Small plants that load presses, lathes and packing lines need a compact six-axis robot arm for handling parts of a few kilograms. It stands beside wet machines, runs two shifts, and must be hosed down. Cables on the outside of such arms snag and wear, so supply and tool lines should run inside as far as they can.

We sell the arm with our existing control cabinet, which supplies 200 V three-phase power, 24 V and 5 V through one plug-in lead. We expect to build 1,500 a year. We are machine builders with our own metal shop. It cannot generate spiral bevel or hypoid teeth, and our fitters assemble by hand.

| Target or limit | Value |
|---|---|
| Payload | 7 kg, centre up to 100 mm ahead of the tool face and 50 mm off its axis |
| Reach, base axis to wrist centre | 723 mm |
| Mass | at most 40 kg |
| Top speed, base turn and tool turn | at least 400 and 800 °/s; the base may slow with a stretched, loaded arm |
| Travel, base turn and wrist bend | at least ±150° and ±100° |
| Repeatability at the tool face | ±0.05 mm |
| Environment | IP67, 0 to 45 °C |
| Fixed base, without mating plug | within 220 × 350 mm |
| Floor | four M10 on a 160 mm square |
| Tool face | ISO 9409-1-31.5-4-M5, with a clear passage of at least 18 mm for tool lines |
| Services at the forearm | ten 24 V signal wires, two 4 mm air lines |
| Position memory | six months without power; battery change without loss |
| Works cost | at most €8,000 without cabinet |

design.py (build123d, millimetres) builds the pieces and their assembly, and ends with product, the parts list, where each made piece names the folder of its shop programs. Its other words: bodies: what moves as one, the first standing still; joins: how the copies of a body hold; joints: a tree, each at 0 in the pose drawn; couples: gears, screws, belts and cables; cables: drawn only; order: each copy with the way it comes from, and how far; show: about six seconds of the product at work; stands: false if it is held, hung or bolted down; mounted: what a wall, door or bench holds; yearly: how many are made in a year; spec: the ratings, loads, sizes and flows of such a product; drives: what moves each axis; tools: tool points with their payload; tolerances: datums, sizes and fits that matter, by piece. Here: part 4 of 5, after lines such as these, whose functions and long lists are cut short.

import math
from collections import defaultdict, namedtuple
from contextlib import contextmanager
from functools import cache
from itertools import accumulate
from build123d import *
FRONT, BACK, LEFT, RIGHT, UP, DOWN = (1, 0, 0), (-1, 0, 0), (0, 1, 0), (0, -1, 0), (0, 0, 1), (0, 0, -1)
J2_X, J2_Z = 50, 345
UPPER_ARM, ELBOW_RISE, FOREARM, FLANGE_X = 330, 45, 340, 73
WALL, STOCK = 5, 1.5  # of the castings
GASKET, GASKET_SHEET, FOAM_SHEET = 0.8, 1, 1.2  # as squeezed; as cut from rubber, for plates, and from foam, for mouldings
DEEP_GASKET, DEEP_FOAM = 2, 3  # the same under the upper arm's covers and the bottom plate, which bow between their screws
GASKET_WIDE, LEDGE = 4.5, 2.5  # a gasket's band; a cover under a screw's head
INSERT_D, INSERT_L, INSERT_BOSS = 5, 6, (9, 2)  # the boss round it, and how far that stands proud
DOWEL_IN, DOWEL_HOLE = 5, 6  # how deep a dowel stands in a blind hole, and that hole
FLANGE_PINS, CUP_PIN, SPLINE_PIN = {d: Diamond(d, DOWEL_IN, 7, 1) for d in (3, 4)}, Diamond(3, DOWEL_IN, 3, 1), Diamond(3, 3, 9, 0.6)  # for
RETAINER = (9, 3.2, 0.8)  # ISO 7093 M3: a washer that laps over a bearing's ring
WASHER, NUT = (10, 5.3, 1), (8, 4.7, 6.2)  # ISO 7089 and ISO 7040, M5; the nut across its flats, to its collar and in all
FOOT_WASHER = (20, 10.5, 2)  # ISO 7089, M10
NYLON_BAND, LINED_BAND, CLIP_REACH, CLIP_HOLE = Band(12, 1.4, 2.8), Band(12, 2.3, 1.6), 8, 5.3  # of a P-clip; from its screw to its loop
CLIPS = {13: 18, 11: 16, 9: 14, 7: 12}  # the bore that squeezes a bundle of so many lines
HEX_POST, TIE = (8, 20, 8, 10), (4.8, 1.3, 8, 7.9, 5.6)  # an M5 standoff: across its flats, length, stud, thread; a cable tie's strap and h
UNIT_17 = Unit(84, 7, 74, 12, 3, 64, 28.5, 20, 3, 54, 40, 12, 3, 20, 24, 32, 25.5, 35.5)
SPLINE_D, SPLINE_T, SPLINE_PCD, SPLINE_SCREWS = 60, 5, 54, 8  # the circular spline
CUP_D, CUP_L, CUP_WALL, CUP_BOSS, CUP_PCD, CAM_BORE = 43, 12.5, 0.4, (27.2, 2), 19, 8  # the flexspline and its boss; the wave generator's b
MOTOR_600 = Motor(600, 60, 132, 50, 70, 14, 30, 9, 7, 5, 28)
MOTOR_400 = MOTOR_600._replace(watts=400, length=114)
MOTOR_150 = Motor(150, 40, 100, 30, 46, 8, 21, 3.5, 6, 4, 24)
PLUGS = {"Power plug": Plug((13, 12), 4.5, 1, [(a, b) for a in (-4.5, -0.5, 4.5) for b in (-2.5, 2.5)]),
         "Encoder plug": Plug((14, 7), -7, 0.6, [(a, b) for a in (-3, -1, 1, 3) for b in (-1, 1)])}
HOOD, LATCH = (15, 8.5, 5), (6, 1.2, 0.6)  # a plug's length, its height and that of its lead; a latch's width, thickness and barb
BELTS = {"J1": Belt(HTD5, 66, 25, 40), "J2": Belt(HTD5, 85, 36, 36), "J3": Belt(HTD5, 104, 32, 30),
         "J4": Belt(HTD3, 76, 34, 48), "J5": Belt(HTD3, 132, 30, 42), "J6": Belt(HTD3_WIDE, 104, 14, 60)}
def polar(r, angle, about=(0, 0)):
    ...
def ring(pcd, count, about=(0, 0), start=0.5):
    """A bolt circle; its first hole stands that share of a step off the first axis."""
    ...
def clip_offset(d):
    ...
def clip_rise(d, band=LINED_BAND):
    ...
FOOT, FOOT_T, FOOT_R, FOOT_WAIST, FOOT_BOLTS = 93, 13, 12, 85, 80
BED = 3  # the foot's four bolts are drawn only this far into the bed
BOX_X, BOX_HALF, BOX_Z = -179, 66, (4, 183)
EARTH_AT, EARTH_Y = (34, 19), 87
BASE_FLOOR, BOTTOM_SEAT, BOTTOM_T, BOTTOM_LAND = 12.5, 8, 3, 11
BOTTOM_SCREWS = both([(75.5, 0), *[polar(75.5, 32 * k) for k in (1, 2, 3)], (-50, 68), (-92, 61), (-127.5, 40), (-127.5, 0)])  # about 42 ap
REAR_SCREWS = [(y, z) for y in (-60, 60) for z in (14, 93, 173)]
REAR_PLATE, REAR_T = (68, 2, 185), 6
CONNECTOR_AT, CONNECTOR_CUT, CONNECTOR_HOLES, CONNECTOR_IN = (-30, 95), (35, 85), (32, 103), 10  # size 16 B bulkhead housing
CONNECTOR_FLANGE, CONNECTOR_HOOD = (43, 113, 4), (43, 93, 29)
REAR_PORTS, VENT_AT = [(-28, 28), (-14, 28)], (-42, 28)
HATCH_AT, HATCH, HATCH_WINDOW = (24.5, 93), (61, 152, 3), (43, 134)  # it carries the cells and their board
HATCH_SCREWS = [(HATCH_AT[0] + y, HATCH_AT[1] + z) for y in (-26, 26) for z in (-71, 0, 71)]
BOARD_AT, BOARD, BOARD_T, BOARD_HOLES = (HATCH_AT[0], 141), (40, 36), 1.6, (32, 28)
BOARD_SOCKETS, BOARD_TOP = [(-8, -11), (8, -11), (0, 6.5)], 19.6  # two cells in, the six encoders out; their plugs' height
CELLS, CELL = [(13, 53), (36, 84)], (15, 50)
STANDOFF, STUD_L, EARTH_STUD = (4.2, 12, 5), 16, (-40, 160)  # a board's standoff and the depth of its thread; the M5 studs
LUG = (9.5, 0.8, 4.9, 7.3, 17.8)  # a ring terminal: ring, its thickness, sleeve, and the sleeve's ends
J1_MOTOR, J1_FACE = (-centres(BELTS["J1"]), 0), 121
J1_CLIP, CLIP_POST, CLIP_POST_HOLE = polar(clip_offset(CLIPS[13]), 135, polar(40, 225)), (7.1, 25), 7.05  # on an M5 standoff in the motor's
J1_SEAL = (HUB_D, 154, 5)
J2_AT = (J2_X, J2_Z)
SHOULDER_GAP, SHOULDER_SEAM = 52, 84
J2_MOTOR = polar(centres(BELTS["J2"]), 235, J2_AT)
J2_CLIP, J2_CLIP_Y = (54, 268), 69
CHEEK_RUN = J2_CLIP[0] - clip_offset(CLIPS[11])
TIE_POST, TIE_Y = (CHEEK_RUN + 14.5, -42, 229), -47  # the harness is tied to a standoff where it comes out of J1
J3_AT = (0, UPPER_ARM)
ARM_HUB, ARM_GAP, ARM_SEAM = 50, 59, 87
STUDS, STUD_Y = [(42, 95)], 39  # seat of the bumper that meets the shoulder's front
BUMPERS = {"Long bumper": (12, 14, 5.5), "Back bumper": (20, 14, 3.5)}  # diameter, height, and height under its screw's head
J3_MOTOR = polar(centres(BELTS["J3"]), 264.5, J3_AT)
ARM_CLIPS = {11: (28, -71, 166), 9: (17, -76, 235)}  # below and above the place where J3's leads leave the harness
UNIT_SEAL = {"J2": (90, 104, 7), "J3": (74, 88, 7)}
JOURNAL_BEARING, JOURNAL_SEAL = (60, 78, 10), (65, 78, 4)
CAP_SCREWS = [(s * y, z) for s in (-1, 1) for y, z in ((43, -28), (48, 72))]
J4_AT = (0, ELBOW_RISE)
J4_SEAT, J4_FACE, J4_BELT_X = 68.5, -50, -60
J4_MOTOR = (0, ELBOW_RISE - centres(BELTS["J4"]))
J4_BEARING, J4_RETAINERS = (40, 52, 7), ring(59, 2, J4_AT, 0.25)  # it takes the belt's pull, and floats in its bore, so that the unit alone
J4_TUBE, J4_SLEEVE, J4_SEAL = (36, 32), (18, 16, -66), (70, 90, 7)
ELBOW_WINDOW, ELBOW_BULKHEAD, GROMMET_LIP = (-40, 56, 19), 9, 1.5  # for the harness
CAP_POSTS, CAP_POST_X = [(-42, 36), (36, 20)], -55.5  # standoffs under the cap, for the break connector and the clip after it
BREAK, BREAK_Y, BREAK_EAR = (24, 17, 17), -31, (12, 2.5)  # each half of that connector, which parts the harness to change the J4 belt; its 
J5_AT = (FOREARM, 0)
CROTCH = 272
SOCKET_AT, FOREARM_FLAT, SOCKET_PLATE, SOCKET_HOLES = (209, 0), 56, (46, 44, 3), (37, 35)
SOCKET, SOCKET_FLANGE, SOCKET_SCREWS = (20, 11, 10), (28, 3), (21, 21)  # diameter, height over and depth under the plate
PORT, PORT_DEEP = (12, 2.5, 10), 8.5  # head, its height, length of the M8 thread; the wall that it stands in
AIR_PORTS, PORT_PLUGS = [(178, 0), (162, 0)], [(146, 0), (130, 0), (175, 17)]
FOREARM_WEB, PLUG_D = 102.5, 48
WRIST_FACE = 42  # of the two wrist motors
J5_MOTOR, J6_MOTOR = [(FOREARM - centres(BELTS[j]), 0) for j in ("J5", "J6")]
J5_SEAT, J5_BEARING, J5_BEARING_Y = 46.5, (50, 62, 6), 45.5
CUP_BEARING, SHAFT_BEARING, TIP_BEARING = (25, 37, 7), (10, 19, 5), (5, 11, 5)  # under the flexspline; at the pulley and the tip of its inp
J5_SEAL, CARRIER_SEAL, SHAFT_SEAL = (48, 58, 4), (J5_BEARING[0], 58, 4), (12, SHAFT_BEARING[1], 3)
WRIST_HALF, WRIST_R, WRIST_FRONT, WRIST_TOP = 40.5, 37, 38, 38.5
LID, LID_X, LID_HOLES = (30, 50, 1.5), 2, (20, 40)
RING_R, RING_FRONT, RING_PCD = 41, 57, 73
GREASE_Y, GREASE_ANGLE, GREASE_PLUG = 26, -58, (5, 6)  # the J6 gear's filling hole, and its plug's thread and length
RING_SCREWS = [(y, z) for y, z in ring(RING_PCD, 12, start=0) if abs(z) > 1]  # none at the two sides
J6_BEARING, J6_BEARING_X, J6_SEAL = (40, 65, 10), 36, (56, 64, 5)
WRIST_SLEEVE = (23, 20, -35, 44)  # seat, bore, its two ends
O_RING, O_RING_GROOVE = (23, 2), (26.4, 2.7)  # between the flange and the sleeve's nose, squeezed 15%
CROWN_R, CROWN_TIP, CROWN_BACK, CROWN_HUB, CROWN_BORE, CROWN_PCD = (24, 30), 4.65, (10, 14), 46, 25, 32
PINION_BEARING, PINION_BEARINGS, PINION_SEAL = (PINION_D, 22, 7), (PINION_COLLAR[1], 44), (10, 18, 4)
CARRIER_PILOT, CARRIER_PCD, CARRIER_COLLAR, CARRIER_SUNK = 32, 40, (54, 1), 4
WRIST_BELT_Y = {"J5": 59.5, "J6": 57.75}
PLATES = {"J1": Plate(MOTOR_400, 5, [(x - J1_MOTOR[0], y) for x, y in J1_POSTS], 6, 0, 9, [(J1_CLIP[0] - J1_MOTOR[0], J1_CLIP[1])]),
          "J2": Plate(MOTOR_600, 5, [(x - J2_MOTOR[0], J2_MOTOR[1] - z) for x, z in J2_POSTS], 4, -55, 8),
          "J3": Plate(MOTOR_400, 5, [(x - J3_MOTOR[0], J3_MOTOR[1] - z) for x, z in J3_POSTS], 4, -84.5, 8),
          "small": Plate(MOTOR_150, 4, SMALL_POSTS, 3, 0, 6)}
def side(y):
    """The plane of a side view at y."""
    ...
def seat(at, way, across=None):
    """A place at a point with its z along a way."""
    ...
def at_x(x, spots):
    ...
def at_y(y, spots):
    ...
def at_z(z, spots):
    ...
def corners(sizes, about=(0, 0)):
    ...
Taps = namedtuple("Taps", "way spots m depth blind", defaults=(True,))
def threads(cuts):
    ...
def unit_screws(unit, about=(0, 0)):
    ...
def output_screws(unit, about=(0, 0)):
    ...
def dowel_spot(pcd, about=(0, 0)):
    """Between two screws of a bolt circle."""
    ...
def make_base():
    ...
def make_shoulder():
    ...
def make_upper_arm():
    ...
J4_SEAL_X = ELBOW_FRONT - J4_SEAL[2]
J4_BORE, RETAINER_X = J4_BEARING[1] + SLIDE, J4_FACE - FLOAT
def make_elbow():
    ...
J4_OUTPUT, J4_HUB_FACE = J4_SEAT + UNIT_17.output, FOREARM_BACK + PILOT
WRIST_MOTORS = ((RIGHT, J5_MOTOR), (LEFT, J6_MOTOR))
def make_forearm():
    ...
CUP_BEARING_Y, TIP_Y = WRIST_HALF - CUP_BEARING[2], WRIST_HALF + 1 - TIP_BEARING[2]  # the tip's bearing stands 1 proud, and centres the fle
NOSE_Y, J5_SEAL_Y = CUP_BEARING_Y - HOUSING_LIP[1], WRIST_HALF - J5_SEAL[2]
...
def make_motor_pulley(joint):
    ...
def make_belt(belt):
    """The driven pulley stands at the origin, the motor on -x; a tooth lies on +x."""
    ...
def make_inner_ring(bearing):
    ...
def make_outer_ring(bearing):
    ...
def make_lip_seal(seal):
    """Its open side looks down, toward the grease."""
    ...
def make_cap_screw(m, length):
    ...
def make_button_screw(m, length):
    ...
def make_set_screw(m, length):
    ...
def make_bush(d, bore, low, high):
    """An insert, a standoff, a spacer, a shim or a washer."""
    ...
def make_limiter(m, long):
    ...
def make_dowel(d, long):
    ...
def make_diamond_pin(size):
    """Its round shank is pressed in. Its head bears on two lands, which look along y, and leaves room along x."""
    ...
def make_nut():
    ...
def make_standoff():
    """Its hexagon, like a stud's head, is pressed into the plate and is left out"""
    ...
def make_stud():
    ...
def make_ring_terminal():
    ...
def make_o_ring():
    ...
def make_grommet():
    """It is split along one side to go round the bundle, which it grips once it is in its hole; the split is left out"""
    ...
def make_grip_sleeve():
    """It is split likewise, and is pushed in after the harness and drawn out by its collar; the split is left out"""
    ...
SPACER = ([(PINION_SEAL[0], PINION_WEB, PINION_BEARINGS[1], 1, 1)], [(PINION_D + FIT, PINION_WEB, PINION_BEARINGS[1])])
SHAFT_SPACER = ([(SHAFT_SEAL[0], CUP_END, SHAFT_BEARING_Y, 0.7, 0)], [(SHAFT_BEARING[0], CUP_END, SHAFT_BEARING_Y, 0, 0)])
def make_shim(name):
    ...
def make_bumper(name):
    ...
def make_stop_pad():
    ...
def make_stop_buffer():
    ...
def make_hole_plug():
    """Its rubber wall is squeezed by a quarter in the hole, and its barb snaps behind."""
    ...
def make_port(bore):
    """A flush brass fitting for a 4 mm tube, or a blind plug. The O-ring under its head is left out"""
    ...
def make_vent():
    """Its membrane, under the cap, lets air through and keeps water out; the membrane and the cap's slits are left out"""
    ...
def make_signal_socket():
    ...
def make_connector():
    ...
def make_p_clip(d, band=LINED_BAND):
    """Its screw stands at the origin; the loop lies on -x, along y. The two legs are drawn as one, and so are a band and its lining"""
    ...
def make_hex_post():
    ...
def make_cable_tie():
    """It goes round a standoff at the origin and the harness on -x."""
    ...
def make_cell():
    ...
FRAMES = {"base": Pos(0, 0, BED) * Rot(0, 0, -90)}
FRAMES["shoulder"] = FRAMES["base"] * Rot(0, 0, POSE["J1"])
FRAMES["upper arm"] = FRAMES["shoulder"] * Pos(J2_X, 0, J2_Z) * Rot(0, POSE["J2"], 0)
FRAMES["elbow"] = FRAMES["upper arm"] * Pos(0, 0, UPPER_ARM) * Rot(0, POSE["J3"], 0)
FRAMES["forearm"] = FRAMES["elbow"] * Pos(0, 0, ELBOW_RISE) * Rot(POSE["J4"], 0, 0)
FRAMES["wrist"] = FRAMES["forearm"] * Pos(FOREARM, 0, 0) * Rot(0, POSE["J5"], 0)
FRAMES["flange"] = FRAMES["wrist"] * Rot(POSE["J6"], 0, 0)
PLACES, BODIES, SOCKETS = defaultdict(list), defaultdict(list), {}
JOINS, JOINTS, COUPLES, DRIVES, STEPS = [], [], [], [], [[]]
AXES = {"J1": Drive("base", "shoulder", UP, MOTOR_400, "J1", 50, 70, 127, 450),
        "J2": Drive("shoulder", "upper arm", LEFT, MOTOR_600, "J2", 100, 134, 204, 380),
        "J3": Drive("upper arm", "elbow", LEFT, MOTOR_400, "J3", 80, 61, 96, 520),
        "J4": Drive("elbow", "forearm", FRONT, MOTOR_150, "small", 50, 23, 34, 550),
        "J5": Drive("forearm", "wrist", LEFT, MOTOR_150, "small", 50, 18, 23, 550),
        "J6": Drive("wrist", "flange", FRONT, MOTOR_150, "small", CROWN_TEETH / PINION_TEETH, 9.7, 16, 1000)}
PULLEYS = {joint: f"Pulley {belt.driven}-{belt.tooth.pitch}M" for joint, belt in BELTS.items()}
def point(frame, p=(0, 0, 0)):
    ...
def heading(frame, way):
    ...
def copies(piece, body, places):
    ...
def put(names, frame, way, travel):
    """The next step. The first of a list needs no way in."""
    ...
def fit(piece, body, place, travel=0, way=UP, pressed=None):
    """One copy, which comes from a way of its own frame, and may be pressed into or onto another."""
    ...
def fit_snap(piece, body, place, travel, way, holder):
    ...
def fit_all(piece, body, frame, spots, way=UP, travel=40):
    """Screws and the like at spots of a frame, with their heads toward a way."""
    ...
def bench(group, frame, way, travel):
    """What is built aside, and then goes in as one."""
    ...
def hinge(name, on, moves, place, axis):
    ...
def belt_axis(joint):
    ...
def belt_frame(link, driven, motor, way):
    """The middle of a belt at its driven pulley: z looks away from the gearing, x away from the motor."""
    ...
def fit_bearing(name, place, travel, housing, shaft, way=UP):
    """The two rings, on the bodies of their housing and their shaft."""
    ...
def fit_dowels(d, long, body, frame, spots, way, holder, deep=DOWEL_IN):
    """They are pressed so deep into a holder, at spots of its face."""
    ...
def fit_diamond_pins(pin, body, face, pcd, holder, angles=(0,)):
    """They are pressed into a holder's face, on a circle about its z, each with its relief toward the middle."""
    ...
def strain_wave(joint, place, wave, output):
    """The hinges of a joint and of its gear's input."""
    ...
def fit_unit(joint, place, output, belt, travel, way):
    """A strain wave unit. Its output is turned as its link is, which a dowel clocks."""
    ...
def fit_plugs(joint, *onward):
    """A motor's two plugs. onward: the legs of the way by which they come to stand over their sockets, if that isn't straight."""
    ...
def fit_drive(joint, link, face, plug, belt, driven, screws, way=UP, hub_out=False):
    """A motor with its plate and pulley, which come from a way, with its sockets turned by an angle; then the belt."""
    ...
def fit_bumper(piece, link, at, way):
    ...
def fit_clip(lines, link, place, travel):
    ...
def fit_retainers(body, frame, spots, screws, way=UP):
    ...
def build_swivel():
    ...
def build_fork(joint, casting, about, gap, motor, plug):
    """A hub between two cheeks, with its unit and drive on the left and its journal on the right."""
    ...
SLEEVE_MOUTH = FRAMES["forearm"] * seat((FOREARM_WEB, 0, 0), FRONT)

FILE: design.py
def build_roll():
    elbow, forearm, unit = FRAMES["elbow"], FRAMES["forearm"], UNIT_17
    belt = belt_frame("elbow", *at_x(J4_BELT_X, [J4_AT, J4_MOTOR]), BACK)
    fit_diamond_pins(FLANGE_PINS[unit.m], "elbow", elbow * seat((J4_SEAT, *J4_AT), FRONT), unit.pcd, "Elbow-1")
    with bench("J4 gear", elbow, FRONT, 170):
        fit_unit("J4", elbow * seat((J4_SEAT, *J4_AT), FRONT), forearm * seat((J4_SEAT, 0, 0), FRONT), belt, 0, UP)
        guard = fit("Tube guard", "elbow", elbow * seat((0, *J4_AT), FRONT), 20, DOWN)
        tube = fit("J4 input tube", "J4 input", belt, 100)
        fit_all("Cap screw M3x10", "J4 input", belt, at_z(TUBE_END + TUBE_WEB, ring(unit.in_pcd, 6)), UP, 120)
    fit_all("Cap screw M3x14", "elbow", elbow, at_x(J4_SEAT + unit.thick, unit_screws(unit, J4_AT)), FRONT)
    _, inner = fit_bearing("Tube bearing", belt * Pos(0, 0, TUBE_SHOULDER), 40, "elbow", "J4 input")
    JOINS.extend([[guard, "Elbow-1", "press"], [inner, tube, "press"]])
    fit_retainers("elbow", elbow, at_x(RETAINER_X, J4_RETAINERS), "Button screw M3x8", BACK)
    fit_drive("J4", "elbow", elbow * seat((J4_FACE, *J4_MOTOR), BACK, UP), 180, belt, fit(PULLEYS["J4"], "J4 input", belt, 30, pressed=tube), "Cap screw M3x10", hub_out=True)
    fit_snap("Grommet", "elbow", elbow * seat((J4_FACE - STOCK, *ELBOW_WINDOW[:2]), FRONT), 40, DOWN, "Elbow-1")
    fit("J4 seal", "elbow", elbow * seat((J4_SEAL_X, *J4_AT), FRONT), 30, pressed="Elbow-1")
    with bench("J4 hub", forearm, FRONT, 30):
        hub = fit("J4 hub", "forearm", forearm * seat((0, 0, 0), FRONT))
        fit_dowels(unit.out_m, 20, "forearm", forearm, at_x(J4_OUTPUT, dowel_spot(unit.out_pcd)), BACK, hub, 20 - DOWEL_IN)
    with bench("forearm", forearm, FRONT, 200):
        link = fit("Forearm", "forearm", forearm)
        fit("J4 sleeve", "forearm", SLEEVE_MOUTH, 30, DOWN, link)
    fit_all("Cap screw M3x20", "forearm", forearm, at_x(FOREARM_WEB, output_screws(unit)), FRONT, FOREARM)
    fit_snap("Forearm plug", "forearm", forearm * seat((CROTCH, 0, 0), FRONT), 130, UP, link)


def build_bend(link, belt):
    """The J5 gear, from the right: housing and bearing, the flexspline on the wrist's pedestal, the circular spline, and the cover with the input. It gives the pulley."""
    cheek, turning, spinning = FRAMES["forearm"] * seat((FOREARM, 0, 0), RIGHT), FRAMES["wrist"] * seat((0, 0, 0), RIGHT), belt * Pos(0, 0, -WRIST_BELT_Y["J5"])
    with bench("J5 housing", cheek, UP, 40):
        housing = fit("J5 housing", "forearm", cheek)
        JOINS.append([fit_bearing("Cup bearing", cheek * Pos(0, 0, CUP_BEARING_Y), 30, "forearm", "wrist")[0], housing, "press"])
    fit_diamond_pins(CUP_PIN, "wrist", turning * Pos(0, 0, WRIST_HALF), CUP_PCD, link, (0, 180))
    cup = fit("J5 flexspline", "wrist", turning, 30)
    fit_all("Cap screw M3x8", "wrist", turning, at_z(WRIST_HALF + CUP_BOSS[1], ring(CUP_PCD, 6)))
    fit_dowels(SPLINE_PIN.d, 12, "forearm", cheek, at_z(J5_SEAT, dowel_spot(SPLINE_PCD)), UP, "Forearm-1", SPLINE_PIN.shank)
    fit_diamond_pins(SPLINE_PIN, "forearm", cheek * Pos(0, 0, J5_SEAT), SPLINE_PCD, "Forearm-1", (180,))
    fit("J5 circular spline", "forearm", cheek, 30)
    with bench("J5 input", cheek, UP, 40):
        cover = fit("J5 cover", "forearm", cheek)
        outer, inner = fit_bearing("Shaft bearing", cheek * Pos(0, 0, SHAFT_BEARING_Y), 20, "forearm", "J5 input", DOWN)
        with bench("J5 shaft", spinning, UP, 40):
            shaft = fit("J5 input shaft", "J5 input", spinning)
            pulley = fit(PULLEYS["J5"], "J5 input", belt, 20, pressed=shaft)
        fit("Shaft spacer", "J5 input", spinning, 30, DOWN, shaft)
        fit("Shaft seal", "forearm", cheek * Pos(0, 0, SHAFT_SEAL_Y), 30, DOWN, cover)
        wave = fit("J5 wave generator", "J5 input", spinning, 30, DOWN, shaft)
        fit("Tip shim", "J5 input", spinning, 20, DOWN)
    JOINS.extend([[outer, cover, "press"], [inner, shaft, "press"]])
    fit_all("Button screw M3x14", "forearm", cheek, at_z(COVER_Y, ring(SPLINE_PCD, SPLINE_SCREWS)))
    strain_wave("J5", cheek * Pos(0, 0, WRIST_HALF), wave, cup)
    return pulley

def build_wrist():
    forearm, wrist = FRAMES["forearm"], FRAMES["wrist"]
    nose, flange, across = wrist * seat((0, 0, 0), FRONT), FRAMES["flange"] * seat((0, 0, 0), FRONT), wrist * seat((0, 0, 0), LEFT)
    belts = {joint: belt_frame("forearm", *at_y(way[1] * WRIST_BELT_Y[joint], [J5_AT, motor]), way) for joint, (way, motor) in zip(("J5", "J6"), WRIST_MOTORS)}
    with bench("wrist body", wrist, FRONT, 100):
        link = fit("Wrist body", "wrist", wrist)
        fit_all("Grease plug", "wrist", wrist, at_y(GREASE_Y, [polar(WRIST_R, GREASE_ANGLE)]), GREASE_TAP.way)
        fit("J5 seal", "wrist", wrist * seat((0, -J5_SEAL_Y, 0), RIGHT), 20, pressed=link)
        JOINS.append([fit_bearing("Tip bearing", wrist * seat((0, -TIP_Y, 0), RIGHT), 20, "wrist", "J5 input")[0], link, "press"])
    bend_pulley = build_bend(link, belts["J5"])
    fit("J6 sleeve", "wrist", wrist * seat((WRIST_SLEEVE[2], 0, 0), BACK), 100, DOWN, link)
    with bench("flange", nose, UP, 60):
        tool = fit("Tool flange", "flange", flange)
        fit("O-ring", "flange", flange * Pos(0, 0, O_RING_END - O_RING[1] / 2), 20, DOWN)
        fit_dowels(3, 12, "flange", flange, at_z(FLANGE_BACK, dowel_spot(CROWN_PCD)), DOWN, tool)
        fit_bearing("J6 bearing", nose * Pos(0, 0, J6_BEARING_X), 30, "wrist", "flange", DOWN)
        fit("Mesh shim", "flange", flange, 20, DOWN)
        crown = fit("Crown wheel", "flange", flange, 20, DOWN)
        fit_all("Cap screw M3x35", "flange", flange, at_z(CROWN_BACK[0], ring(CROWN_PCD, 6)), DOWN, 60)
    with bench("wrist ring", nose, UP, 40):
        fit("J6 seal", "wrist", nose * Pos(0, 0, RING_FRONT - J6_SEAL[2]), 20, pressed=fit("Wrist ring", "wrist", nose))
        fit("Ring shim", "wrist", nose, 20, DOWN)
    fit_all("Cap screw M3x25", "wrist", nose, at_z(RING_FRONT, RING_SCREWS))
    fit("Carrier seal", "forearm", forearm * seat((FOREARM, J5_BEARING_Y, 0), RIGHT), 30, DOWN, "Forearm-1")
    JOINS.append([fit_bearing("J5 bearing", across * Pos(0, 0, J5_BEARING_Y), 30, "forearm", "wrist")[0], "Forearm-1", "press"])
    fit("Carrier shim", "wrist", across, 30)
    with bench("pinion", across, UP, 50):
        carrier = fit("Pinion carrier", "wrist", across)
        fit("Pinion seal", "wrist", across * Pos(0, 0, PINION_WEB + 0.5), 25, pressed=carrier)
        rings = [fit_bearing("Pinion bearing", across * Pos(0, 0, PINION_BEARINGS[0]), 20, "wrist", "J6 input", DOWN)]
        pinion = fit("Pinion", "J6 input", across, 45, DOWN)
        fit("Spacer", "J6 input", across, 35)
        rings.append(fit_bearing("Pinion bearing", across * Pos(0, 0, PINION_BEARINGS[1]), 25, "wrist", "J6 input"))
    fit_all("Cap screw M3x14", "wrist", across, at_z(CARRIER_END - CARRIER_SUNK, ring(CARRIER_PCD, 4)))
    JOINS.extend([*[[r[0], carrier, "press"] for r in rings], *[[r[1], pinion, "press"] for r in rings]])
    pulley = fit(PULLEYS["J6"], "J6 input", belts["J6"], 30)
    fit("Washer", "J6 input", belts["J6"] * Pos(0, 0, NUT_SEAT), 20)
    fit("Nut", "J6 input", belts["J6"] * Pos(0, 0, NUT_SEAT + WASHER[2]), 20)
    hinge("J6", "wrist", "flange", nose * Pos(0, 0, J6_BEARING_X + J6_BEARING[2] / 2), heading(nose, UP))
    hinge("J6 input", "wrist", "J6 input", across * Pos(0, 0, sum(PINION_BEARINGS) / 2), belt_axis("J6"))
    COUPLES.append({"follows": "J6 input", "drive": "J6", "ratio": -AXES["J6"].ratio, "between": [pinion, crown]})
    fit_drive("J5", "forearm", forearm * seat(*at_y(-WRIST_FACE, [J5_MOTOR]), RIGHT), 180, belts["J5"], bend_pulley, "Cap screw M3x10")
    fit_drive("J6", "forearm", forearm * seat(*at_y(WRIST_FACE, [J6_MOTOR]), LEFT), 90, belts["J6"], pulley, "Cap screw M3x10")
    DRIVES[-1]["with"] = "J5"  # bending J5 rolls the crown wheel round the pinion, and the controller cancels that; the couple leaves it out
    for way in (UP, DOWN):
        lid = wrist * seat((LID_X, 0, way[2] * (WRIST_TOP + GASKET)), way)
        fit("Lid gasket", "wrist", lid * Pos(0, 0, -GASKET), 20)
        fit("Wrist lid", "wrist", lid, 20)
        fit_all("Button screw M3x6", "wrist", lid, at_z(LID[2], corners(LID_HOLES)))


REAR = FRAMES["base"] * Plane.YZ.offset(BOX_X - GASKET - REAR_T).location
HATCH_SEAT = REAR * Pos(0, 0, -GASKET - HATCH[2])
EARTH_LUG = REAR * Pos(*EARTH_STUD, REAR_T + WASHER[2])
CLIP_END = J1_FACE + PLATES["J1"].thick - CLIP_POST[1]
SOCKET_SEAT = FRAMES["forearm"] * Pos(*SOCKET_AT, FOREARM_FLAT + GASKET + SOCKET_PLATE[2])
CAP_POST_END = CAP_POST_X - HEX_POST[1]
CAP_RUN = CAP_POST_END - clip_rise(CLIPS[7])
BREAK_AT = (CAP_POST_END - BREAK[1] / 2, BREAK_Y, CAP_POSTS[0][1] - BREAK_EAR[0] / 2 - BREAK[2])
# Under the cap the harness rises to the J4 axis on a slant, past its clip's screw: the angle in (y, z) at which it leaves that axis
SLANT = math.degrees(math.atan2(CAP_POSTS[1][1] - ELBOW_RISE, CAP_POSTS[1][0]) - math.asin(clip_offset(CLIPS[7]) / math.dist(CAP_POSTS[1], J4_AT)))


def build_harness():
    """Its lengths are threaded with bare crimped contacts, which then click into their plugs. It is clamped on both sides of each joint, and leads leave it only between clamps."""
    base, shoulder, arm, elbow, forearm = [FRAMES[link] for link in ("base", "shoulder", "upper arm", "elbow", "forearm")]
    fit_clip(13, "base", base * seat((*J1_CLIP, CLIP_END), DOWN, (-1, 1, 0)), J1_FACE)
    post = fit("Hex post", "shoulder", shoulder * seat(TIE_POST, RIGHT), 70)
    tie = copies("Cable tie", "shoulder", [shoulder * seat((TIE_POST[0], TIE_Y, TIE_POST[2]), RIGHT)])
    STEPS[-1].append({"put": tie, "in_place": "tied"})
    JOINS.append([tie[0], post, "tie"])
    fit_clip(11, "shoulder", shoulder * seat(*at_y(-J2_CLIP_Y, [J2_CLIP]), RIGHT), 40)
    for lines, spot in ARM_CLIPS.items():
        fit_clip(lines, "upper arm", arm * seat(spot, RIGHT), 40)
    fit_all("Hex post", "elbow", elbow, at_x(CAP_POST_X, CAP_POSTS), BACK)
    socket = fit("Break socket", "elbow", elbow * Pos(*BREAK_AT), 40, BACK)
    fit_all("Button screw M5x10", "elbow", elbow, at_x(CAP_POST_END - BREAK_EAR[1], CAP_POSTS[:1]), BACK)
    fit_snap("Break plug", "elbow", elbow * Pos(*BREAK_AT), 20, DOWN, socket)
    fit_clip(7, "elbow", elbow * seat((CAP_POST_END, *CAP_POSTS[1]), BACK, (0, *polar(1, SLANT + 90))), 40)
    grip = copies("Grip sleeve", "forearm", [SLEEVE_MOUTH])
    STEPS[-1].append({"put": grip, "path": [heading(forearm, (30, 0, 0)), heading(forearm, (0, 80, 0))]})
    JOINS.append([grip[0], "J4 sleeve-1", "press"])
    for joint, *onward in (("J1", (0, 0, -50)), ("J2", (0, -50, 0)), ("J3", (0, -10, 0), (0, -11, 4.5), (0, -50, 40)), ("J5", (0, 40, 0)), ("J6", (0, -40, 0))):
        fit_plugs(joint, *onward)


def build_services():
    """The harness's ends, and the plates that shut the base."""
    base, forearm = FRAMES["base"], FRAMES["forearm"]
    fit("Socket gasket", "forearm", forearm * Pos(*SOCKET_AT, FOREARM_FLAT), 20)
    fit("Socket plate", "forearm", SOCKET_SEAT * Pos(0, 0, -SOCKET_PLATE[2]), 20)
    fit_all("Cap screw M3x8", "forearm", SOCKET_SEAT, at_z(0, corners(SOCKET_HOLES)))
    fit("Signal socket", "forearm", SOCKET_SEAT, 30)
    fit_all("Socket screw", "forearm", SOCKET_SEAT, at_z(SOCKET_FLANGE[1], corners(SOCKET_SCREWS)))
    fit_all("Air port", "forearm", forearm, at_z(FOREARM_FLAT, AIR_PORTS))
    fit_all("Port plug", "forearm", forearm, at_z(FOREARM_FLAT, PORT_PLUGS))
    fit("Rear gasket", "base", REAR * Pos(0, 0, REAR_T), 20, DOWN)
    with bench("rear plate", REAR, DOWN, 50):
        plate = fit("Rear plate", "base", REAR)
        fit("Stud", "base", REAR * Pos(*EARTH_STUD, 0), 20, DOWN, plate)
        fit("Washer", "base", EARTH_LUG * Pos(0, 0, -WASHER[2]), 20)
        fit("Ring terminal", "base", EARTH_LUG, 20)
        fit("Nut", "base", EARTH_LUG * Pos(0, 0, LUG[1]), 20)
        fit("Connector gasket", "base", REAR * seat((*CONNECTOR_AT, 0), DOWN), 20)
        fit("Connector", "base", REAR * seat((*CONNECTOR_AT, -GASKET), DOWN), 30)
        fit_all("Cap screw M4x10", "base", REAR, at_z(-GASKET - CONNECTOR_FLANGE[2], corners(CONNECTOR_HOLES, CONNECTOR_AT)), DOWN)
        fit_all("Air port", "base", REAR, at_z(0, REAR_PORTS), DOWN)
        fit_all("Vent", "base", REAR, at_z(0, [VENT_AT]), DOWN)
    fit_all("Cap screw M4x12", "base", REAR, at_z(0, REAR_SCREWS), DOWN)
    fit("Hatch gasket", "base", REAR * Pos(0, 0, -GASKET), 20, DOWN)
    with bench("battery hatch", HATCH_SEAT, DOWN, 50):
        hatch = fit("Battery hatch", "base", HATCH_SEAT)
        posts = put(copies("Standoff", "base", [HATCH_SEAT * Pos(*p, 0) for p in corners(BOARD_HOLES, BOARD_AT)]), HATCH_SEAT, DOWN, 20)
        studs = put(copies("Stud", "base", [HATCH_SEAT * Pos(*p, 0) for p in CELL_CLIPS]), HATCH_SEAT, DOWN, 20)
        JOINS.extend([post, hatch, "press"] for post in posts + studs)
        fit("Battery board", "base", HATCH_SEAT * Pos(*BOARD_AT, STANDOFF[1]), 20)
        fit_all("Button screw M3x5", "base", HATCH_SEAT, at_z(STANDOFF[1] + BOARD_T, corners(BOARD_HOLES, BOARD_AT)))
        for k, (cell, spot) in enumerate(zip(CELLS, CELL_CLIPS)):
            with bench(f"cell {k + 1}", HATCH_SEAT, UP, 40):
                clip = fit("Cell clip", "base", HATCH_SEAT * Pos(*spot, HATCH[2]) * Rot(0, 0, 180 * k))
                JOINS.append([fit("Cell", "base", HATCH_SEAT * seat((*cell, CELL_RISE), LEFT), 40), clip, "clamp"])
        fit_all("Nut", "base", HATCH_SEAT, at_z(HATCH[2] + NYLON_BAND.legs, CELL_CLIPS))
    fit_all("Cap screw M3x8", "base", HATCH_SEAT, at_z(0, HATCH_SCREWS), DOWN)
    under = BOTTOM_SEAT - DEEP_GASKET - BOTTOM_T
    fit("Bottom gasket", "base", base * Pos(0, 0, under + BOTTOM_T), 20, DOWN)
    with bench("bottom plate", base, DOWN, 20):
        fit_limiters(fit("Bottom plate", "base", base * Pos(0, 0, under)), "base", 4, BOTTOM_T + DEEP_GASKET, at_z(under, BOTTOM_SCREWS), DOWN)
    fit_all("Button screw M4x10", "base", base, at_z(under, BOTTOM_SCREWS), DOWN)
    for way in (LEFT, RIGHT):
        fit_all("Earth screw", "base", base, at_y(way[1] * EARTH_Y, [EARTH_AT]), way)


def fit_limiters(shell, link, m, long, spots, way):
    JOINS.extend([bush, shell, "press"] for bush in fit_all(f"Limiter M{m}x{long:g}", link, FRAMES[link], spots, way, 60))


def build_covers():
    for link, cover in COVERS.items():
        frame = FRAMES[link]
        for hand, way in (("Left", LEFT), ("Right", RIGHT)):
            heads = at_y(way[1] * (cover.seam + LEDGE), cover.screws)
            fit(f"{link.capitalize()} gasket", link, frame * side(way[1] * (cover.seam - cover.gap / 2) + cover.gap / 2).location, 30, DOWN if way == LEFT else UP)
            with bench(f"{hand} {link} cover", frame, way, 40):
                shell = fit(f"{hand} {link} cover", link, frame)
                JOINS.extend([insert, shell, "press"] for insert in fit_all("Insert", link, frame, [(x, way[1] * y, z) for x, y, z in insert_tops(cover)], way))
                fit_limiters(shell, link, cover.m, LEDGE + cover.gap, heads, way)
            fit_all({"shoulder": "Cap screw M4x10", "upper arm": "Cap screw M4x12", "forearm": "Cap screw M3x8"}[link], link, frame, heads, way)
    elbow, heads = FRAMES["elbow"], at_x(CAP_SEAM - LEDGE, CAP_SCREWS)
    fit("Cap gasket", "elbow", elbow * Plane.YZ.offset(CAP_SEAM).location, 30, DOWN)
    with bench("elbow cap", elbow, BACK, 40):
        fit_limiters(fit("Elbow cap", "elbow", elbow), "elbow", 4, LEDGE + GASKET, heads, BACK)
    fit_all("Cap screw M4x10", "elbow", elbow, heads, BACK, 60)


build_swivel()
build_fork("J2", "Upper arm", J2_AT, SHOULDER_GAP, J2_MOTOR, 0)
for piece, (x, z) in zip(BUMPERS, STUDS):
    fit_bumper(piece, "upper arm", (x, STUD_Y, z), FRONT)
build_fork("J3", "Elbow", J3_AT, ARM_GAP, J3_MOTOR, 90)
build_roll()
build_wrist()
build_harness()
build_services()
build_covers()
for x, y in corners((2 * FOOT_BOLTS, 2 * FOOT_BOLTS)):
    for piece, z in (("Foot washer", FOOT_T), ("Foot bolt", FOOT_T + FOOT_WASHER[2])):
        STEPS[0].append({"put": copies(piece, "base", [FRAMES["base"] * Pos(x, y, z)]), "path": [[0, 0, 30], heading(FRAMES["base"], (0, y, 0))]})


# ---- The harness. It runs through each joint on its axis, where it twists, and up the right cheeks

LINE, THICK_LEAD = 4, 5.5
POWER, SIGNAL = "orange rubber", "green rubber"
# The air tubes are 4 mm
LINES = {**{f"{joint} power": (THICK_LEAD if axis.motor != MOTOR_150 else LINE, POWER) for joint, axis in AXES.items()}, **{f"{joint} encoder": (LINE, SIGNAL) for joint in AXES},
         "tool": (LINE, "grey rubber"), "air 1": (LINE, "blue plastic"), "air 2": (LINE, "blue plastic")}
# A bundle of so many lines: its diameter before it is clamped; the lines round its outside and those in its middle, each ring with the angle of its first
Bundle = namedtuple("Bundle", "d outer start inner inner_start")
BUNDLES = {13: Bundle(18.5, ["J3 power", "J4 encoder", "J2 encoder", "J2 power", "J5 power", "air 1", "air 2", "J6 encoder", "J6 power", "J3 encoder"], -18, ["J5 encoder", "tool", "J4 power"], 39),
           11: Bundle(16.6, ["J3 power", "J4 encoder", "J5 encoder", "J5 power", "air 1", "air 2", "J6 encoder", "J6 power", "J3 encoder"], -10, ["tool", "J4 power"], 80),
           9: Bundle(14.6, ["J4 power", "J4 encoder", "J5 encoder", "J5 power", "air 1", "air 2", "J6 encoder", "J6 power"], -20, ["tool"], 0),
           7: Bundle(12.2, ["J5 encoder", "J5 power", "air 1", "air 2", "J6 encoder", "J6 power"], 45, ["tool"], 0)}
# A length of it: the radius of its bends, its corners, its lines at the start, and the corner at which a motor's two leads leave and the others close up
Leg = namedtuple("Leg", "link radius corners lines fork", defaults=(None,))
CLOSE_UP = 42
REAR_FACE, BASE_RUN, CHEEK_Y = BOX_X - GASKET + CONNECTOR_IN, CLIP_END - clip_rise(CLIPS[13]), -J2_CLIP_Y - clip_rise(CLIPS[11])
ARM_RUNS = [(x - clip_offset(CLIPS[lines]), y - clip_rise(CLIPS[lines]), z + s * 15) for lines, (x, y, z) in ARM_CLIPS.items() for s in (-1, 1)]
TRUNK = [
    Leg("base", 31, [(REAR_FACE, CONNECTOR_AT[0], 104), (-153, CONNECTOR_AT[0], 104), (-118, -45, BASE_RUN), (-45, -45, BASE_RUN), (0, 0, BASE_RUN), (0, 0, 121)], 13),
    Leg("shoulder", 29, [(0, 0, 186), (0, 0, 210), (CHEEK_RUN, -14, TIE_POST[2]), (CHEEK_RUN, CHEEK_Y, TIE_POST[2]), (CHEEK_RUN, CHEEK_Y, 280), (47, -84, 303), (J2_X, -84, J2_Z), (J2_X, -54, J2_Z)], 13, 3),
    Leg("upper arm", 28, [(0, -36, 0), (0, -4, 0), (14, -14, 85), (*ARM_RUNS[0][:2], 140), *ARM_RUNS[1:], (0, -90, 275), (0, -90, UPPER_ARM), (0, -61, UPPER_ARM)], 11, 4),
    Leg("elbow", 18, [(0, -49, 0), (0, -29.3, 0), (0, -29.3, 60), (-36, *ELBOW_WINDOW[:2]), (-58, *ELBOW_WINDOW[:2]), (BREAK_AT[0], BREAK_Y, ELBOW_WINDOW[1]), (*BREAK_AT[:2], BREAK_AT[2] + BREAK[2])], 9, 4)]
LOOP_LOW = -24
BEYOND_BREAK = [
    Leg("elbow", 17, [(*BREAK_AT[:2], BREAK_AT[2] - BREAK[2]), (*BREAK_AT[:2], LOOP_LOW), (CAP_RUN, *polar((LOOP_LOW - ELBOW_RISE) / math.sin(math.radians(SLANT)), SLANT, J4_AT)), (CAP_RUN, *J4_AT), (J4_SLEEVE[2], *J4_AT)], 7),
    Leg("forearm", 20, [(FOREARM_WEB - 12, 0, 0), (FOREARM_WEB + 4, 0, 0)], 7)]


def stations(frame, radius, corners):
    """The points, with their directions, at which straight runs and round bends meet."""
    points = [Vector(point(frame, p)) for p in corners]
    runs = [(b - a).normalized() for a, b in zip(points, points[1:])]
    found = [(points[0], runs[0])]
    for corner, before, after in zip(points[1:], runs, runs[1:]):
        half = math.radians(before.get_angle(after)) / 2
        found += [(corner - before * radius * math.tan(half), before),
                  (corner + (after - before).normalized() * radius * (1 / math.cos(half) - 1), (before + after).normalized()), (corner + after * radius * math.tan(half), after)]
    return found + [(points[-1], runs[-1])]


def lay(link, found):
    return [[link, [round(v, 2) for v in p], [round(v, 4) for v in way]] for p, way in found]


@cache
def packing(lines):
    """Where each line lies in the section of a bundle. Those round the outside share it by their sizes."""
    bundle = BUNDLES[lines]
    radii = [(bundle.d - LINES[name][0]) / 2 for name in bundle.outer]
    shares = [math.asin(LINES[name][0] / 2 / r) for name, r in zip(bundle.outer, radii)]
    places = {name: polar(r, bundle.start + 360 * (end - share / 2 - shares[0] / 2) / sum(shares)) for name, r, share, end in zip(bundle.outer, radii, shares, accumulate(shares))}
    count = len(bundle.inner)
    return places | {name: polar(LINE / 2 / math.sin(math.pi / count) if count > 1 else 0, bundle.inner_start + 360 * k / count) for k, name in enumerate(bundle.inner)}


def strand(name, legs, look=UP):
    """One line's way in the bundle, as far as it stays in it. look: where the angles of the first section count from."""
    through, look, last = [], Vector(look), None
    for leg in legs:
        found = stations(FRAMES[leg.link], leg.radius, leg.corners)
        runs = [0, *accumulate((b[0] - a[0]).length for a, b in zip(found, found[1:]))]
        for (p, way), run in zip(found, runs):
            look = (look - (way + (last or way)) * (look.dot(way) / (1 + way.dot(last or way)))).normalized()
            place, past = Vector(packing(leg.lines)[name]), run - runs[3 * leg.fork - 2] if leg.fork else 0
            if past > 0:
                if name not in packing(leg.lines - 2):
                    return through
                place += (Vector(packing(leg.lines - 2)[name]) - place) * min(past / CLOSE_UP, 1)
            through += lay(leg.link, [(p + look * place.X + way.cross(look) * place.Y, way)])
            last = way
    return through


def branch(through, d, corners, end):
    """A cable leaves the bundle at its last point, and runs by those corners to its end, into which it goes straight."""
    link, start, way = through[-1]
    frame = FRAMES[link]
    lead = [Vector(start), Vector(start) + Vector(way) * corners[0], *[point(frame, p) for p in corners[1:-1]], Vector(end[1]) - Vector(end[2]) * corners[-1], end[1]]
    return through + lay(link, stations(Location(), 3.2 * d, lead))[1:]


def terminal(link, frame, p, way):
    return [link, point(frame, p), heading(frame, way)]


def cable(d, finish, through):
    return {"d": d, "finish": finish, "through": through}


def lead_end(name):
    """Where a motor's lead goes into its plug: at the end toward the tail on J2 and J3, and toward the shaft on the others."""
    joint, kind = name.split()
    link, face, _ = SOCKETS[joint]
    end = -1 if joint in ("J2", "J3") else 1
    return terminal(link, face, (end * HOOD[0] / 2, PLUGS[f"{kind.capitalize()} plug"].off, HOOD[2]), (-end, 0, 0))


def lead(name, through, corners, end=None):
    return cable(*LINES[name], branch(through, LINES[name][0], corners, end or lead_end(name)))


def beyond(name):
    return strand(name, BEYOND_BREAK, heading(FRAMES["elbow"], (1, 1, 0)))


def board_socket(k, way):
    return terminal("base", HATCH_SEAT, (BOARD_AT[0] + BOARD_SOCKETS[k][0], BOARD_AT[1] + BOARD_SOCKETS[k][1], BOARD_TOP), way)


def connector_pin(y, z, way):
    return terminal("base", FRAMES["base"], (REAR_FACE, CONNECTOR_AT[0] + y, z), way)


AIR_LEGS = [TRUNK[0]._replace(corners=[(-66, -45, BASE_RUN), *TRUNK[0].corners[3:]]), *TRUNK[1:]]
CABLES = [
    lead("J1 power", [connector_pin(4, 60, FRONT)], [14, (-122, -48, 50), 20]),
    lead("J1 encoder", [connector_pin(10, 68, FRONT)], [14, (-124, -48, 62), 26]),
    lead("J2 power", strand("J2 power", TRUNK), [38, 23]),
    lead("J2 encoder", strand("J2 encoder", TRUNK), [28, 13]),
    lead("J3 power", strand("J3 power", TRUNK), [19, (-35, -81, 197), 36]),
    lead("J3 encoder", strand("J3 encoder", TRUNK), [13, (-20, -71, 191), 26]),
    # J4's leads turn under the cap and come back beside the motor: that loop lets it be plugged before it goes in
    lead("J4 power", strand("J4 power", TRUNK), [17.5, (-72.5, -33, 20), (-72.5, -38.5, -12), (-38, -35, -11), (-20, -19, -34), (0, 4.5, -34), 12]),
    lead("J4 encoder", strand("J4 encoder", TRUNK), [13, (-68, -32, 30), (-68, -38.5, -3), (-42, -35.5, -4), (-12, -24, -28), 18]),
    *[cable(*LINES[name], strand(name, TRUNK)) for name in ("J5 power", "J5 encoder", "J6 power", "J6 encoder", "tool")],
    *[cable(*LINES[name], [terminal("base", REAR, (*inlet, PORT[2]), UP), *strand(name, AIR_LEGS)]) for name, inlet in zip(("air 1", "air 2"), REAR_PORTS)],
    lead("J5 power", beyond("J5 power"), [10, 24]),
    lead("J5 encoder", beyond("J5 encoder"), [10, 24]),
    lead("J6 power", beyond("J6 power"), [10, (160, 0, -28), (215, 0, -28), 30]),
    lead("J6 encoder", beyond("J6 encoder"), [12, (160, -12, -27), (205, -12, -27), 18]),
    lead("tool", beyond("tool"), [24, (160, -12, 29), 18], terminal("forearm", SOCKET_SEAT, (0, 0, -SOCKET[2]), UP)),
    *[lead(name, beyond(name), [12, rise], terminal("forearm", FRAMES["forearm"], (*port, FOREARM_FLAT - PORT[2]), UP)) for name, port, rise in zip(("air 1", "air 2"), AIR_PORTS, (22, 12))],
    *[cable(2, "red plastic", branch([terminal("base", HATCH_SEAT, (y, z + CELL[1] / 2, CELL_RISE), LEFT)], 2, [7, (-162, y, z + 32), 8], board_socket(k, DOWN))) for k, (y, z) in enumerate(CELLS)],
    # The board's lead has a loop that lets the hatch be drawn out and laid aside
    cable(LINE, "red plastic", branch([board_socket(2, UP)], LINE, [26, (-135, 46, 70), (-135, 4, 70), (-140, -8, 126), 16], connector_pin(10, 126, BACK))),
    cable(3, "#9acd32 plastic", branch([terminal("base", EARTH_LUG, (LUG[4], 0, 2), FRONT)], 3, [11, (-152, -11, 156), 18], connector_pin(-6, 131, BACK)))]


def placed(piece, shape):
    return [place * shape for place in PLACES[piece]]


if __name__ == "__main__":
    assembly = Compound(children=[
        *placed("Base", make_base()),  # Base
        *placed("Shoulder", make_shoulder()),  # Shoulder
        *placed("Upper arm", make_upper_arm()),  # Upper arm
        *placed("Elbow", make_elbow()),  # Elbow
        *placed("Forearm", make_forearm()),  # Forearm
        *placed("Wrist body", make_wrist_body()),  # Wrist body
        *placed("Left shoulder cover", make_left_cover("shoulder")),  # Left shoulder cover
        *placed("Right shoulder cover", make_right_cover("shoulder")),  # Right shoulder cover
        *placed("Left upper arm cover", make_left_cover("upper arm")),  # Left upper arm cover
        *placed("Right upper arm cover", make_right_cover("upper arm")),  # Right upper arm cover
        *placed("Left forearm cover", make_left_cover("forearm")),  # Left forearm cover
        *placed("Right forearm cover", make_right_cover("forearm")),  # Right forearm cover
        *placed("Elbow cap", make_elbow_cap()),  # Elbow cap
        *placed("Shoulder gasket", make_gasket("shoulder")),  # Shoulder gasket
        *placed("Upper arm gasket", make_gasket("upper arm")),  # Upper arm gasket
        *placed("Forearm gasket", make_gasket("forearm")),  # Forearm gasket
        *placed("Cap gasket", make_gasket("cap")),  # Cap gasket
        *placed("Rear gasket", make_gasket("rear")),  # Rear gasket
        *placed("Hatch gasket", make_gasket("hatch")),  # Hatch gasket
        *placed("Bottom gasket", make_gasket("bottom")),  # Bottom gasket
        *placed("Connector gasket", make_gasket("connector")),  # Connector gasket
        *placed("Socket gasket", make_gasket("socket")),  # Socket gasket
        *placed("Lid gasket", make_gasket("lid")),  # Lid gasket
        *placed("J1 motor plate", make_motor_plate("J1")),  # J1 motor plate
        *placed("J2 motor plate", make_motor_plate("J2")),  # J2 motor plate
        *placed("J3 motor plate", make_motor_plate("J3")),  # J3 motor plate
        *placed("Wrist motor plate", make_motor_plate("small")),  # Wrist motor plate
        *placed("Rear plate", make_rear_plate()),  # Rear plate
        *placed("Battery hatch", make_battery_hatch()),  # Battery hatch
        *placed("Stop block", make_stop_block()),  # Stop block
        *placed("Bottom plate", make_bottom_plate()),  # Bottom plate
        *placed("Socket plate", make_socket_plate()),  # Socket plate
        *placed("Wrist lid", make_wrist_lid()),  # Wrist lid
        *placed("Battery board", make_battery_board()),  # Battery board
        *placed("Swivel hub", make_swivel_hub()),  # Swivel hub
        *placed("J4 hub", make_j4_hub()),  # J4 hub
        *placed("Journal", make_journal()),  # Journal
        *placed("J1 sleeve", make_sleeve("J1")),  # J1 sleeve

        *placed("J4 sleeve", make_sleeve("J4")),  # J4 sleeve
        *placed("J6 sleeve", make_sleeve("J6")),  # J6 sleeve
        *placed("J4 input tube", make_input_tube()),  # J4 input tube
        *placed("Tube guard", make_tube_guard()),  # Tube guard
        *placed("Stop pin", make_stop_pin()),  # Stop pin
        *placed("J5 housing", make_j5_housing()),  # J5 housing
        *placed("J5 cover", make_j5_cover()),  # J5 cover
        *placed("J5 input shaft", make_j5_shaft()),  # J5 input shaft
        *placed("Pinion carrier", make_pinion_carrier()),  # Pinion carrier
        *placed("Pinion", make_pinion()),  # Pinion
        *placed("Crown wheel", make_crown_wheel()),  # Crown wheel
        *placed("Tool flange", make_tool_flange()),  # Tool flange
        *placed("Wrist ring", make_wrist_ring()),  # Wrist ring
        *placed("J1 unit housing", make_unit_housing(UNITS["J1"])),  # J1 unit housing
        *placed("J1 unit output", make_unit_output(UNITS["J1"])),  # J1 unit output
        *placed("J1 unit input", make_unit_input(UNITS["J1"])),  # J1 unit input
        *placed("J2 unit housing", make_unit_housing(UNITS["J2"])),  # J2 unit housing
        *placed("J2 unit output", make_unit_output(UNITS["J2"])),  # J2 unit output
        *placed("J2 unit input", make_unit_input(UNITS["J2"])),  # J2 unit input
        *placed("J3 unit housing", make_unit_housing(UNITS["J3"])),  # J3 unit housing
        *placed("J3 unit output", make_unit_output(UNITS["J3"])),  # J3 unit output
        *placed("J3 unit input", make_unit_input(UNITS["J3"])),  # J3 unit input
        *placed("J4 unit housing", make_unit_housing(UNITS["J4"])),  # J4 unit housing
        *placed("J4 unit output", make_unit_output(UNITS["J4"])),  # J4 unit output
        *placed("J4 unit input", make_unit_input(UNITS["J4"])),  # J4 unit input
        *placed("J5 circular spline", make_circular_spline()),  # J5 circular spline
        *placed("J5 flexspline", make_flexspline()),  # J5 flexspline
        *placed("J5 wave generator", make_wave_generator()),  # J5 wave generator
        *placed("Motor 600 W stator", make_motor_stator(MOTOR_600)),  # Motor 600 W stator
        *placed("Motor 600 W rotor", make_motor_rotor(MOTOR_600)),  # Motor 600 W rotor
        *placed("Motor 600 W brake", make_motor_brake(MOTOR_600)),  # Motor 600 W brake
        *placed("Motor 600 W encoder", make_motor_encoder(MOTOR_600)),  # Motor 600 W encoder
        *placed("Motor 400 W stator", make_motor_stator(MOTOR_400)),  # Motor 400 W stator
        *placed("Motor 400 W rotor", make_motor_rotor(MOTOR_400)),  # Motor 400 W rotor
        *placed("Motor 400 W brake", make_motor_brake(MOTOR_400)),  # Motor 400 W brake
        *placed("Motor 400 W encoder", make_motor_encoder(MOTOR_400)),  # Motor 400 W encoder
        *placed("Motor 150 W stator", make_motor_stator(MOTOR_150)),  # Motor 150 W stator
        *placed("Motor 150 W rotor", make_motor_rotor(MOTOR_150)),  # Motor 150 W rotor
        *placed("Motor 150 W brake", make_motor_brake(MOTOR_150)),  # Motor 150 W brake
        *placed("Motor 150 W encoder", make_motor_encoder(MOTOR_150)),  # Motor 150 W encoder
        *placed("Power plug", make_plug("Power plug")),  # Power plug
        *placed("Encoder plug", make_plug("Encoder plug")),  # Encoder plug
        *placed("Motor pulley 25-5M", make_motor_pulley("J1")),  # Motor pulley 25-5M
        *placed("Motor pulley 36-5M", make_motor_pulley("J2")),  # Motor pulley 36-5M
        *placed("Motor pulley 32-5M", make_motor_pulley("J3")),  # Motor pulley 32-5M
        *placed("Motor pulley 34-3M", make_motor_pulley("J4")),  # Motor pulley 34-3M
        *placed("Motor pulley 30-3M", make_motor_pulley("J5")),  # Motor pulley 30-3M
        *placed("Motor pulley 14-3M", make_motor_pulley("J6")),  # Motor pulley 14-3M
        *placed("Pulley 40-5M", make_driven_pulley("J1")),  # Pulley 40-5M
        *placed("Pulley 36-5M", make_driven_pulley("J2")),  # Pulley 36-5M
        *placed("Pulley 30-5M", make_driven_pulley("J3")),  # Pulley 30-5M
        *placed("Pulley 48-3M", make_driven_pulley("J4")),  # Pulley 48-3M
        *placed("Pulley 42-3M", make_driven_pulley("J5")),  # Pulley 42-3M
        *placed("Pulley 60-3M", make_driven_pulley("J6")),  # Pulley 60-3M
        *placed("J1 belt", make_belt(BELTS["J1"])),  # J1 belt
        *placed("J2 belt", make_belt(BELTS["J2"])),  # J2 belt
        *placed("J3 belt", make_belt(BELTS["J3"])),  # J3 belt
        *placed("J4 belt", make_belt(BELTS["J4"])),  # J4 belt
        *placed("J5 belt", make_belt(BELTS["J5"])),  # J5 belt
        *placed("J6 belt", make_belt(BELTS["J6"])),  # J6 belt
        *placed("Journal bearing outer ring", make_outer_ring(JOURNAL_BEARING)),  # Journal bearing outer ring
        *placed("Journal bearing inner ring", make_inner_ring(JOURNAL_BEARING)),  # Journal bearing inner ring
        *placed("Tube bearing outer ring", make_outer_ring(J4_BEARING)),  # Tube bearing outer ring
        *placed("Tube bearing inner ring", make_inner_ring(J4_BEARING)),  # Tube bearing inner ring
        *placed("J5 bearing outer ring", make_outer_ring(J5_BEARING)),  # J5 bearing outer ring
        *placed("J5 bearing inner ring", make_inner_ring(J5_BEARING)),  # J5 bearing inner ring
        *placed("J6 bearing outer ring", make_outer_ring(J6_BEARING)),  # J6 bearing outer ring
        *placed("J6 bearing inner ring", make_inner_ring(J6_BEARING)),  # J6 bearing inner ring
        *placed("Pinion bearing outer ring", make_outer_ring(PINION_BEARING)),  # Pinion bearing outer ring
        *placed("Pinion bearing inner ring", make_inner_ring(PINION_BEARING)),  # Pinion bearing inner ring
        *placed("Cup bearing outer ring", make_outer_ring(CUP_BEARING)),  # Cup bearing outer ring
        *placed("Cup bearing inner ring", make_inner_ring(CUP_BEARING)),  # Cup bearing inner ring
        *placed("Shaft bearing outer ring", make_outer_ring(SHAFT_BEARING)),  # Shaft bearing outer ring
        *placed("Shaft bearing inner ring", make_inner_ring(SHAFT_BEARING)),  # Shaft bearing inner ring
        *placed("Tip bearing outer ring", make_outer_ring(TIP_BEARING)),  # Tip bearing outer ring
        *placed("Tip bearing inner ring", make_inner_ring(TIP_BEARING)),  # Tip bearing inner ring
        *placed("J1 seal", make_lip_seal(J1_SEAL)),  # J1 seal
        *placed("J2 seal", make_lip_seal(UNIT_SEAL["J2"])),  # J2 seal
        *placed("J3 seal", make_lip_seal(UNIT_SEAL["J3"])),  # J3 seal
        *placed("Journal seal", make_lip_seal(JOURNAL_SEAL)),  # Journal seal
        *placed("J4 seal", make_lip_seal(J4_SEAL)),  # J4 seal
        *placed("J5 seal", make_lip_seal(J5_SEAL)),  # J5 seal
        *placed("Carrier seal", make_lip_seal(CARRIER_SEAL)),  # Carrier seal
        *placed("Shaft seal", make_lip_seal(SHAFT_SEAL)),  # Shaft seal
        *placed("Pinion seal", make_lip_seal(PINION_SEAL)),  # Pinion seal
        *placed("J6 seal", make_lip_seal(J6_SEAL)),  # J6 seal
        *placed("Cap screw M4x16", make_cap_screw(4, 16)),  # Cap screw M4x16
        *placed("Cap screw M4x12", make_cap_screw(4, 12)),  # Cap screw M4x12
        *placed("Cap screw M5x20", make_cap_screw(5, 20)),  # Cap screw M5x20
        *placed("Cap screw M3x10", make_cap_screw(3, 10)),  # Cap screw M3x10
        *placed("Cap screw M5x12", make_cap_screw(5, 12)),  # Cap screw M5x12
        *placed("Set screw M5x6", make_set_screw(5, 6)),  # Set screw M5x6
        *placed("Cap screw M6x16", make_cap_screw(6, 16)),  # Cap screw M6x16
        *placed("Cap screw M10x25", make_cap_screw(10, 25)),  # Cap screw M10x25
        *placed("Cap screw M3x16", make_cap_screw(3, 16)),  # Cap screw M3x16
        *placed("Cap screw M3x14", make_cap_screw(3, 14)),  # Cap screw M3x14
        *placed("Button screw M3x8", make_button_screw(3, 8)),  # Button screw M3x8
        *placed("Cap screw M4x10", make_cap_screw(4, 10)),  # Cap screw M4x10
        *placed("Set screw M3x4", make_set_screw(3, 4)),  # Set screw M3x4
        *placed("Cap screw M3x35", make_cap_screw(3, 35)),  # Cap screw M3x35
        *placed("Cap screw M3x20", make_cap_screw(3, 20)),  # Cap screw M3x20
        *placed("Cap screw M3x25", make_cap_screw(3, 25)),  # Cap screw M3x25
        *placed("Button screw M3x14", make_button_screw(3, 14)),  # Button screw M3x14
        *placed("Button screw M3x6", make_button_screw(3, 6)),  # Button screw M3x6
        *placed("Button screw M5x10", make_button_screw(5, 10)),  # Button screw M5x10
        *placed("Cap screw M3x8", make_cap_screw(3, 8)),  # Cap screw M3x8
        *placed("Button screw M3x5", make_button_screw(3, 5)),  # Button screw M3x5
        *placed("Button screw M4x10", make_button_screw(4, 10)),  # Button screw M4x10
        *placed("Foot bolt", make_cap_screw(10, FOOT_WASHER[2] + FOOT_T + BED)),  # Foot bolt
        *placed("Foot washer", make_bush(*FOOT_WASHER[:2], 0, FOOT_WASHER[2])),  # Foot washer
        *placed("Grease plug", make_set_screw(*GREASE_PLUG)),  # Grease plug
        *placed("Earth screw", make_button_screw(4, 6)),  # Earth screw
        *placed("Socket screw", make_button_screw(3, 6)),  # Socket screw
        *placed("Insert", make_bush(INSERT_D, 4, -INSERT_L, 0)),  # Insert
        *placed("Limiter M3x3.3", make_limiter(3, LEDGE + GASKET)),  # Limiter M3x3.3
        *placed("Limiter M4x3.3", make_limiter(4, LEDGE + GASKET)),  # Limiter M4x3.3
        *placed("Limiter M4x4.5", make_limiter(4, LEDGE + DEEP_GASKET)),  # Limiter M4x4.5
        *placed("Limiter M4x5", make_limiter(4, BOTTOM_T + DEEP_GASKET)),  # Limiter M4x5
        *placed("Dowel 3x12", make_dowel(3, 12)),  # Dowel 3x12
        *placed("Dowel 3x20", make_dowel(3, 20)),  # Dowel 3x20
        *placed("Dowel 4x12", make_dowel(4, 12)),  # Dowel 4x12
        *placed("Diamond pin 3x3", make_diamond_pin(CUP_PIN)),  # Diamond pin 3x3
        *placed("Diamond pin 3x7", make_diamond_pin(FLANGE_PINS[3])),  # Diamond pin 3x7
        *placed("Diamond pin 3x9", make_diamond_pin(SPLINE_PIN)),  # Diamond pin 3x9
        *placed("Diamond pin 4x7", make_diamond_pin(FLANGE_PINS[4])),  # Diamond pin 4x7
        *placed("Standoff", make_standoff()),  # Standoff
        *placed("Clip post", make_bush(CLIP_POST[0], 5, 0, CLIP_POST[1])),  # Clip post
        *placed("Stud", make_stud()),  # Stud
        *placed("Key", make_key()),  # Key
        *placed("O-ring", make_o_ring()),  # O-ring
        *placed("Washer", make_bush(*WASHER[:2], 0, WASHER[2])),  # Washer
        *placed("Retainer", make_bush(*RETAINER[:2], 0, RETAINER[2])),  # Retainer
        *placed("Nut", make_nut()),  # Nut
        *placed("Spacer", turned(SPACER)),  # Spacer
        *placed("Shaft spacer", turned(SHAFT_SPACER)),  # Shaft spacer
        *placed("Mesh shim", make_shim("Mesh shim")),  # Mesh shim
        *placed("Ring shim", make_shim("Ring shim")),  # Ring shim
        *placed("Carrier shim", make_shim("Carrier shim")),  # Carrier shim
        *placed("Tip shim", make_shim("Tip shim")),  # Tip shim
        *placed("Long bumper", make_bumper("Long bumper")),  # Long bumper
        *placed("Back bumper", make_bumper("Back bumper")),  # Back bumper
        *placed("Stop pad", make_stop_pad()),  # Stop pad
        *placed("Stop buffer", make_stop_buffer()),  # Stop buffer
        *placed("Forearm plug", make_hole_plug()),  # Forearm plug
        *placed("Grommet", make_grommet()),  # Grommet
        *placed("Grip sleeve", make_grip_sleeve()),  # Grip sleeve
        *placed("Ring terminal", make_ring_terminal()),  # Ring terminal
        *placed("Air port", make_port(4)),  # Air port
        *placed("Port plug", make_port(0)),  # Port plug
        *placed("Vent", make_vent()),  # Vent
        *placed("Signal socket", make_signal_socket()),  # Signal socket
        *placed("Connector", make_connector()),  # Connector
        *placed("Break socket", make_break_socket()),  # Break socket
        *placed("Break plug", make_break_plug()),  # Break plug
        *placed("Harness clip", make_p_clip(CLIPS[13])),  # Harness clip
        *placed("Harness clip 16", make_p_clip(CLIPS[11])),  # Harness clip 16
        *placed("Harness clip 14", make_p_clip(CLIPS[9])),  # Harness clip 14
        *placed("Harness clip 12", make_p_clip(CLIPS[7])),  # Harness clip 12
        *placed("Hex post", make_hex_post()),  # Hex post
        *placed("Cable tie", make_cable_tie()),  # Cable tie
        *placed("Cell clip", make_p_clip(CELL[0], NYLON_BAND)),  # Cell clip
        *placed("Cell", make_cell()),  # Cell
    ])


def made(folder, material, finish, cuts=(), **words):
    return {"folder": folder, "material": material, "finish": finish, **({"threads": threads(cuts)} if threads(cuts) else {}), **words}


def bought(name, material, finish, grams, cuts=(), **words):
    return {"bought": name, "material": material, "finish": finish, "grams": grams, **({"threads": threads(cuts)} if cuts else {}), **words}


def plate_taps(thick, holes):
    return [Taps(UP, at_z(thick, spots), m, thick, False) for spots, m in holes]


def spline_pin_holes(face, register, position):
    """The J5 circular spline's two pin holes in a face, placed from that face and from a register, given as its diameter and its depth under the face."""
    return {"datums": [point(face, (0, SPLINE_PCD / 2, 0)), point(face, (0, register[0] / 2, -register[1]))],
            "features": [{"at": point(face, p), "d": SPLINE_PIN.d, "size": "H7", "position": position} for p in at_z(-1, ring(SPLINE_PCD, 2, start=0))]}


BLACK, GREY, WHITE, WHITE_PLASTIC = "#1d1b1b paint", "#767170 paint", "#ebe7eb paint", "#ebe7eb plastic"
CAST, BAR, SHEET = "aluminium A356", "aluminium 6061-T6", "aluminium 5052-H32"
UNIT_NAMES = {  # size and kind; grams of housing, output and input
    "J1": ("size 25, hollow shaft, high torque", 1428, 420, 200), "J2": ("size 25, hollow shaft, high torque, oil filled", 1428, 420, 200), "J3": ("size 20, hollow shaft, high torque, oil filled", 940, 280, 130),
    "J4": ("size 17, hollow shaft", 700, 190, 110)}
CUP_SET = {"circular spline": 46, "flexspline": 15, "wave generator": 39}  # grams
MOTOR_GRAMS = {MOTOR_600: (1130, 420, 450, 100), MOTOR_400: (850, 300, 450, 100), MOTOR_150: (380, 110, 180, 50)}  # stator, rotor, brake, encoder
BEARINGS = {"Journal bearing": ("thin section bearing 60 x 78 x 10, radial, 11.4 kN, sealed 2RS, greased for life", 60, 43),
            "Tube bearing": ("thin section bearing 40 x 52 x 7, radial, 3.4 kN, clearance C3, non-contact seals 2RZ, greased for life, 11000 rpm", 19, 14),
            "J5 bearing": ("thin section bearing 50 x 62 x 6, radial, 2.7 kN, sealed 2RS", 21, 15), "J6 bearing": ("crossed roller bearing 40 x 65 x 10", 112, 44)}
# The two on the pinion and the one at the J5 pulley are of the sealed kind, 2RS
SMALL_BEARINGS = {"Pinion bearing": 627, "Cup bearing": 6805, "Shaft bearing": 6800, "Tip bearing": 685}
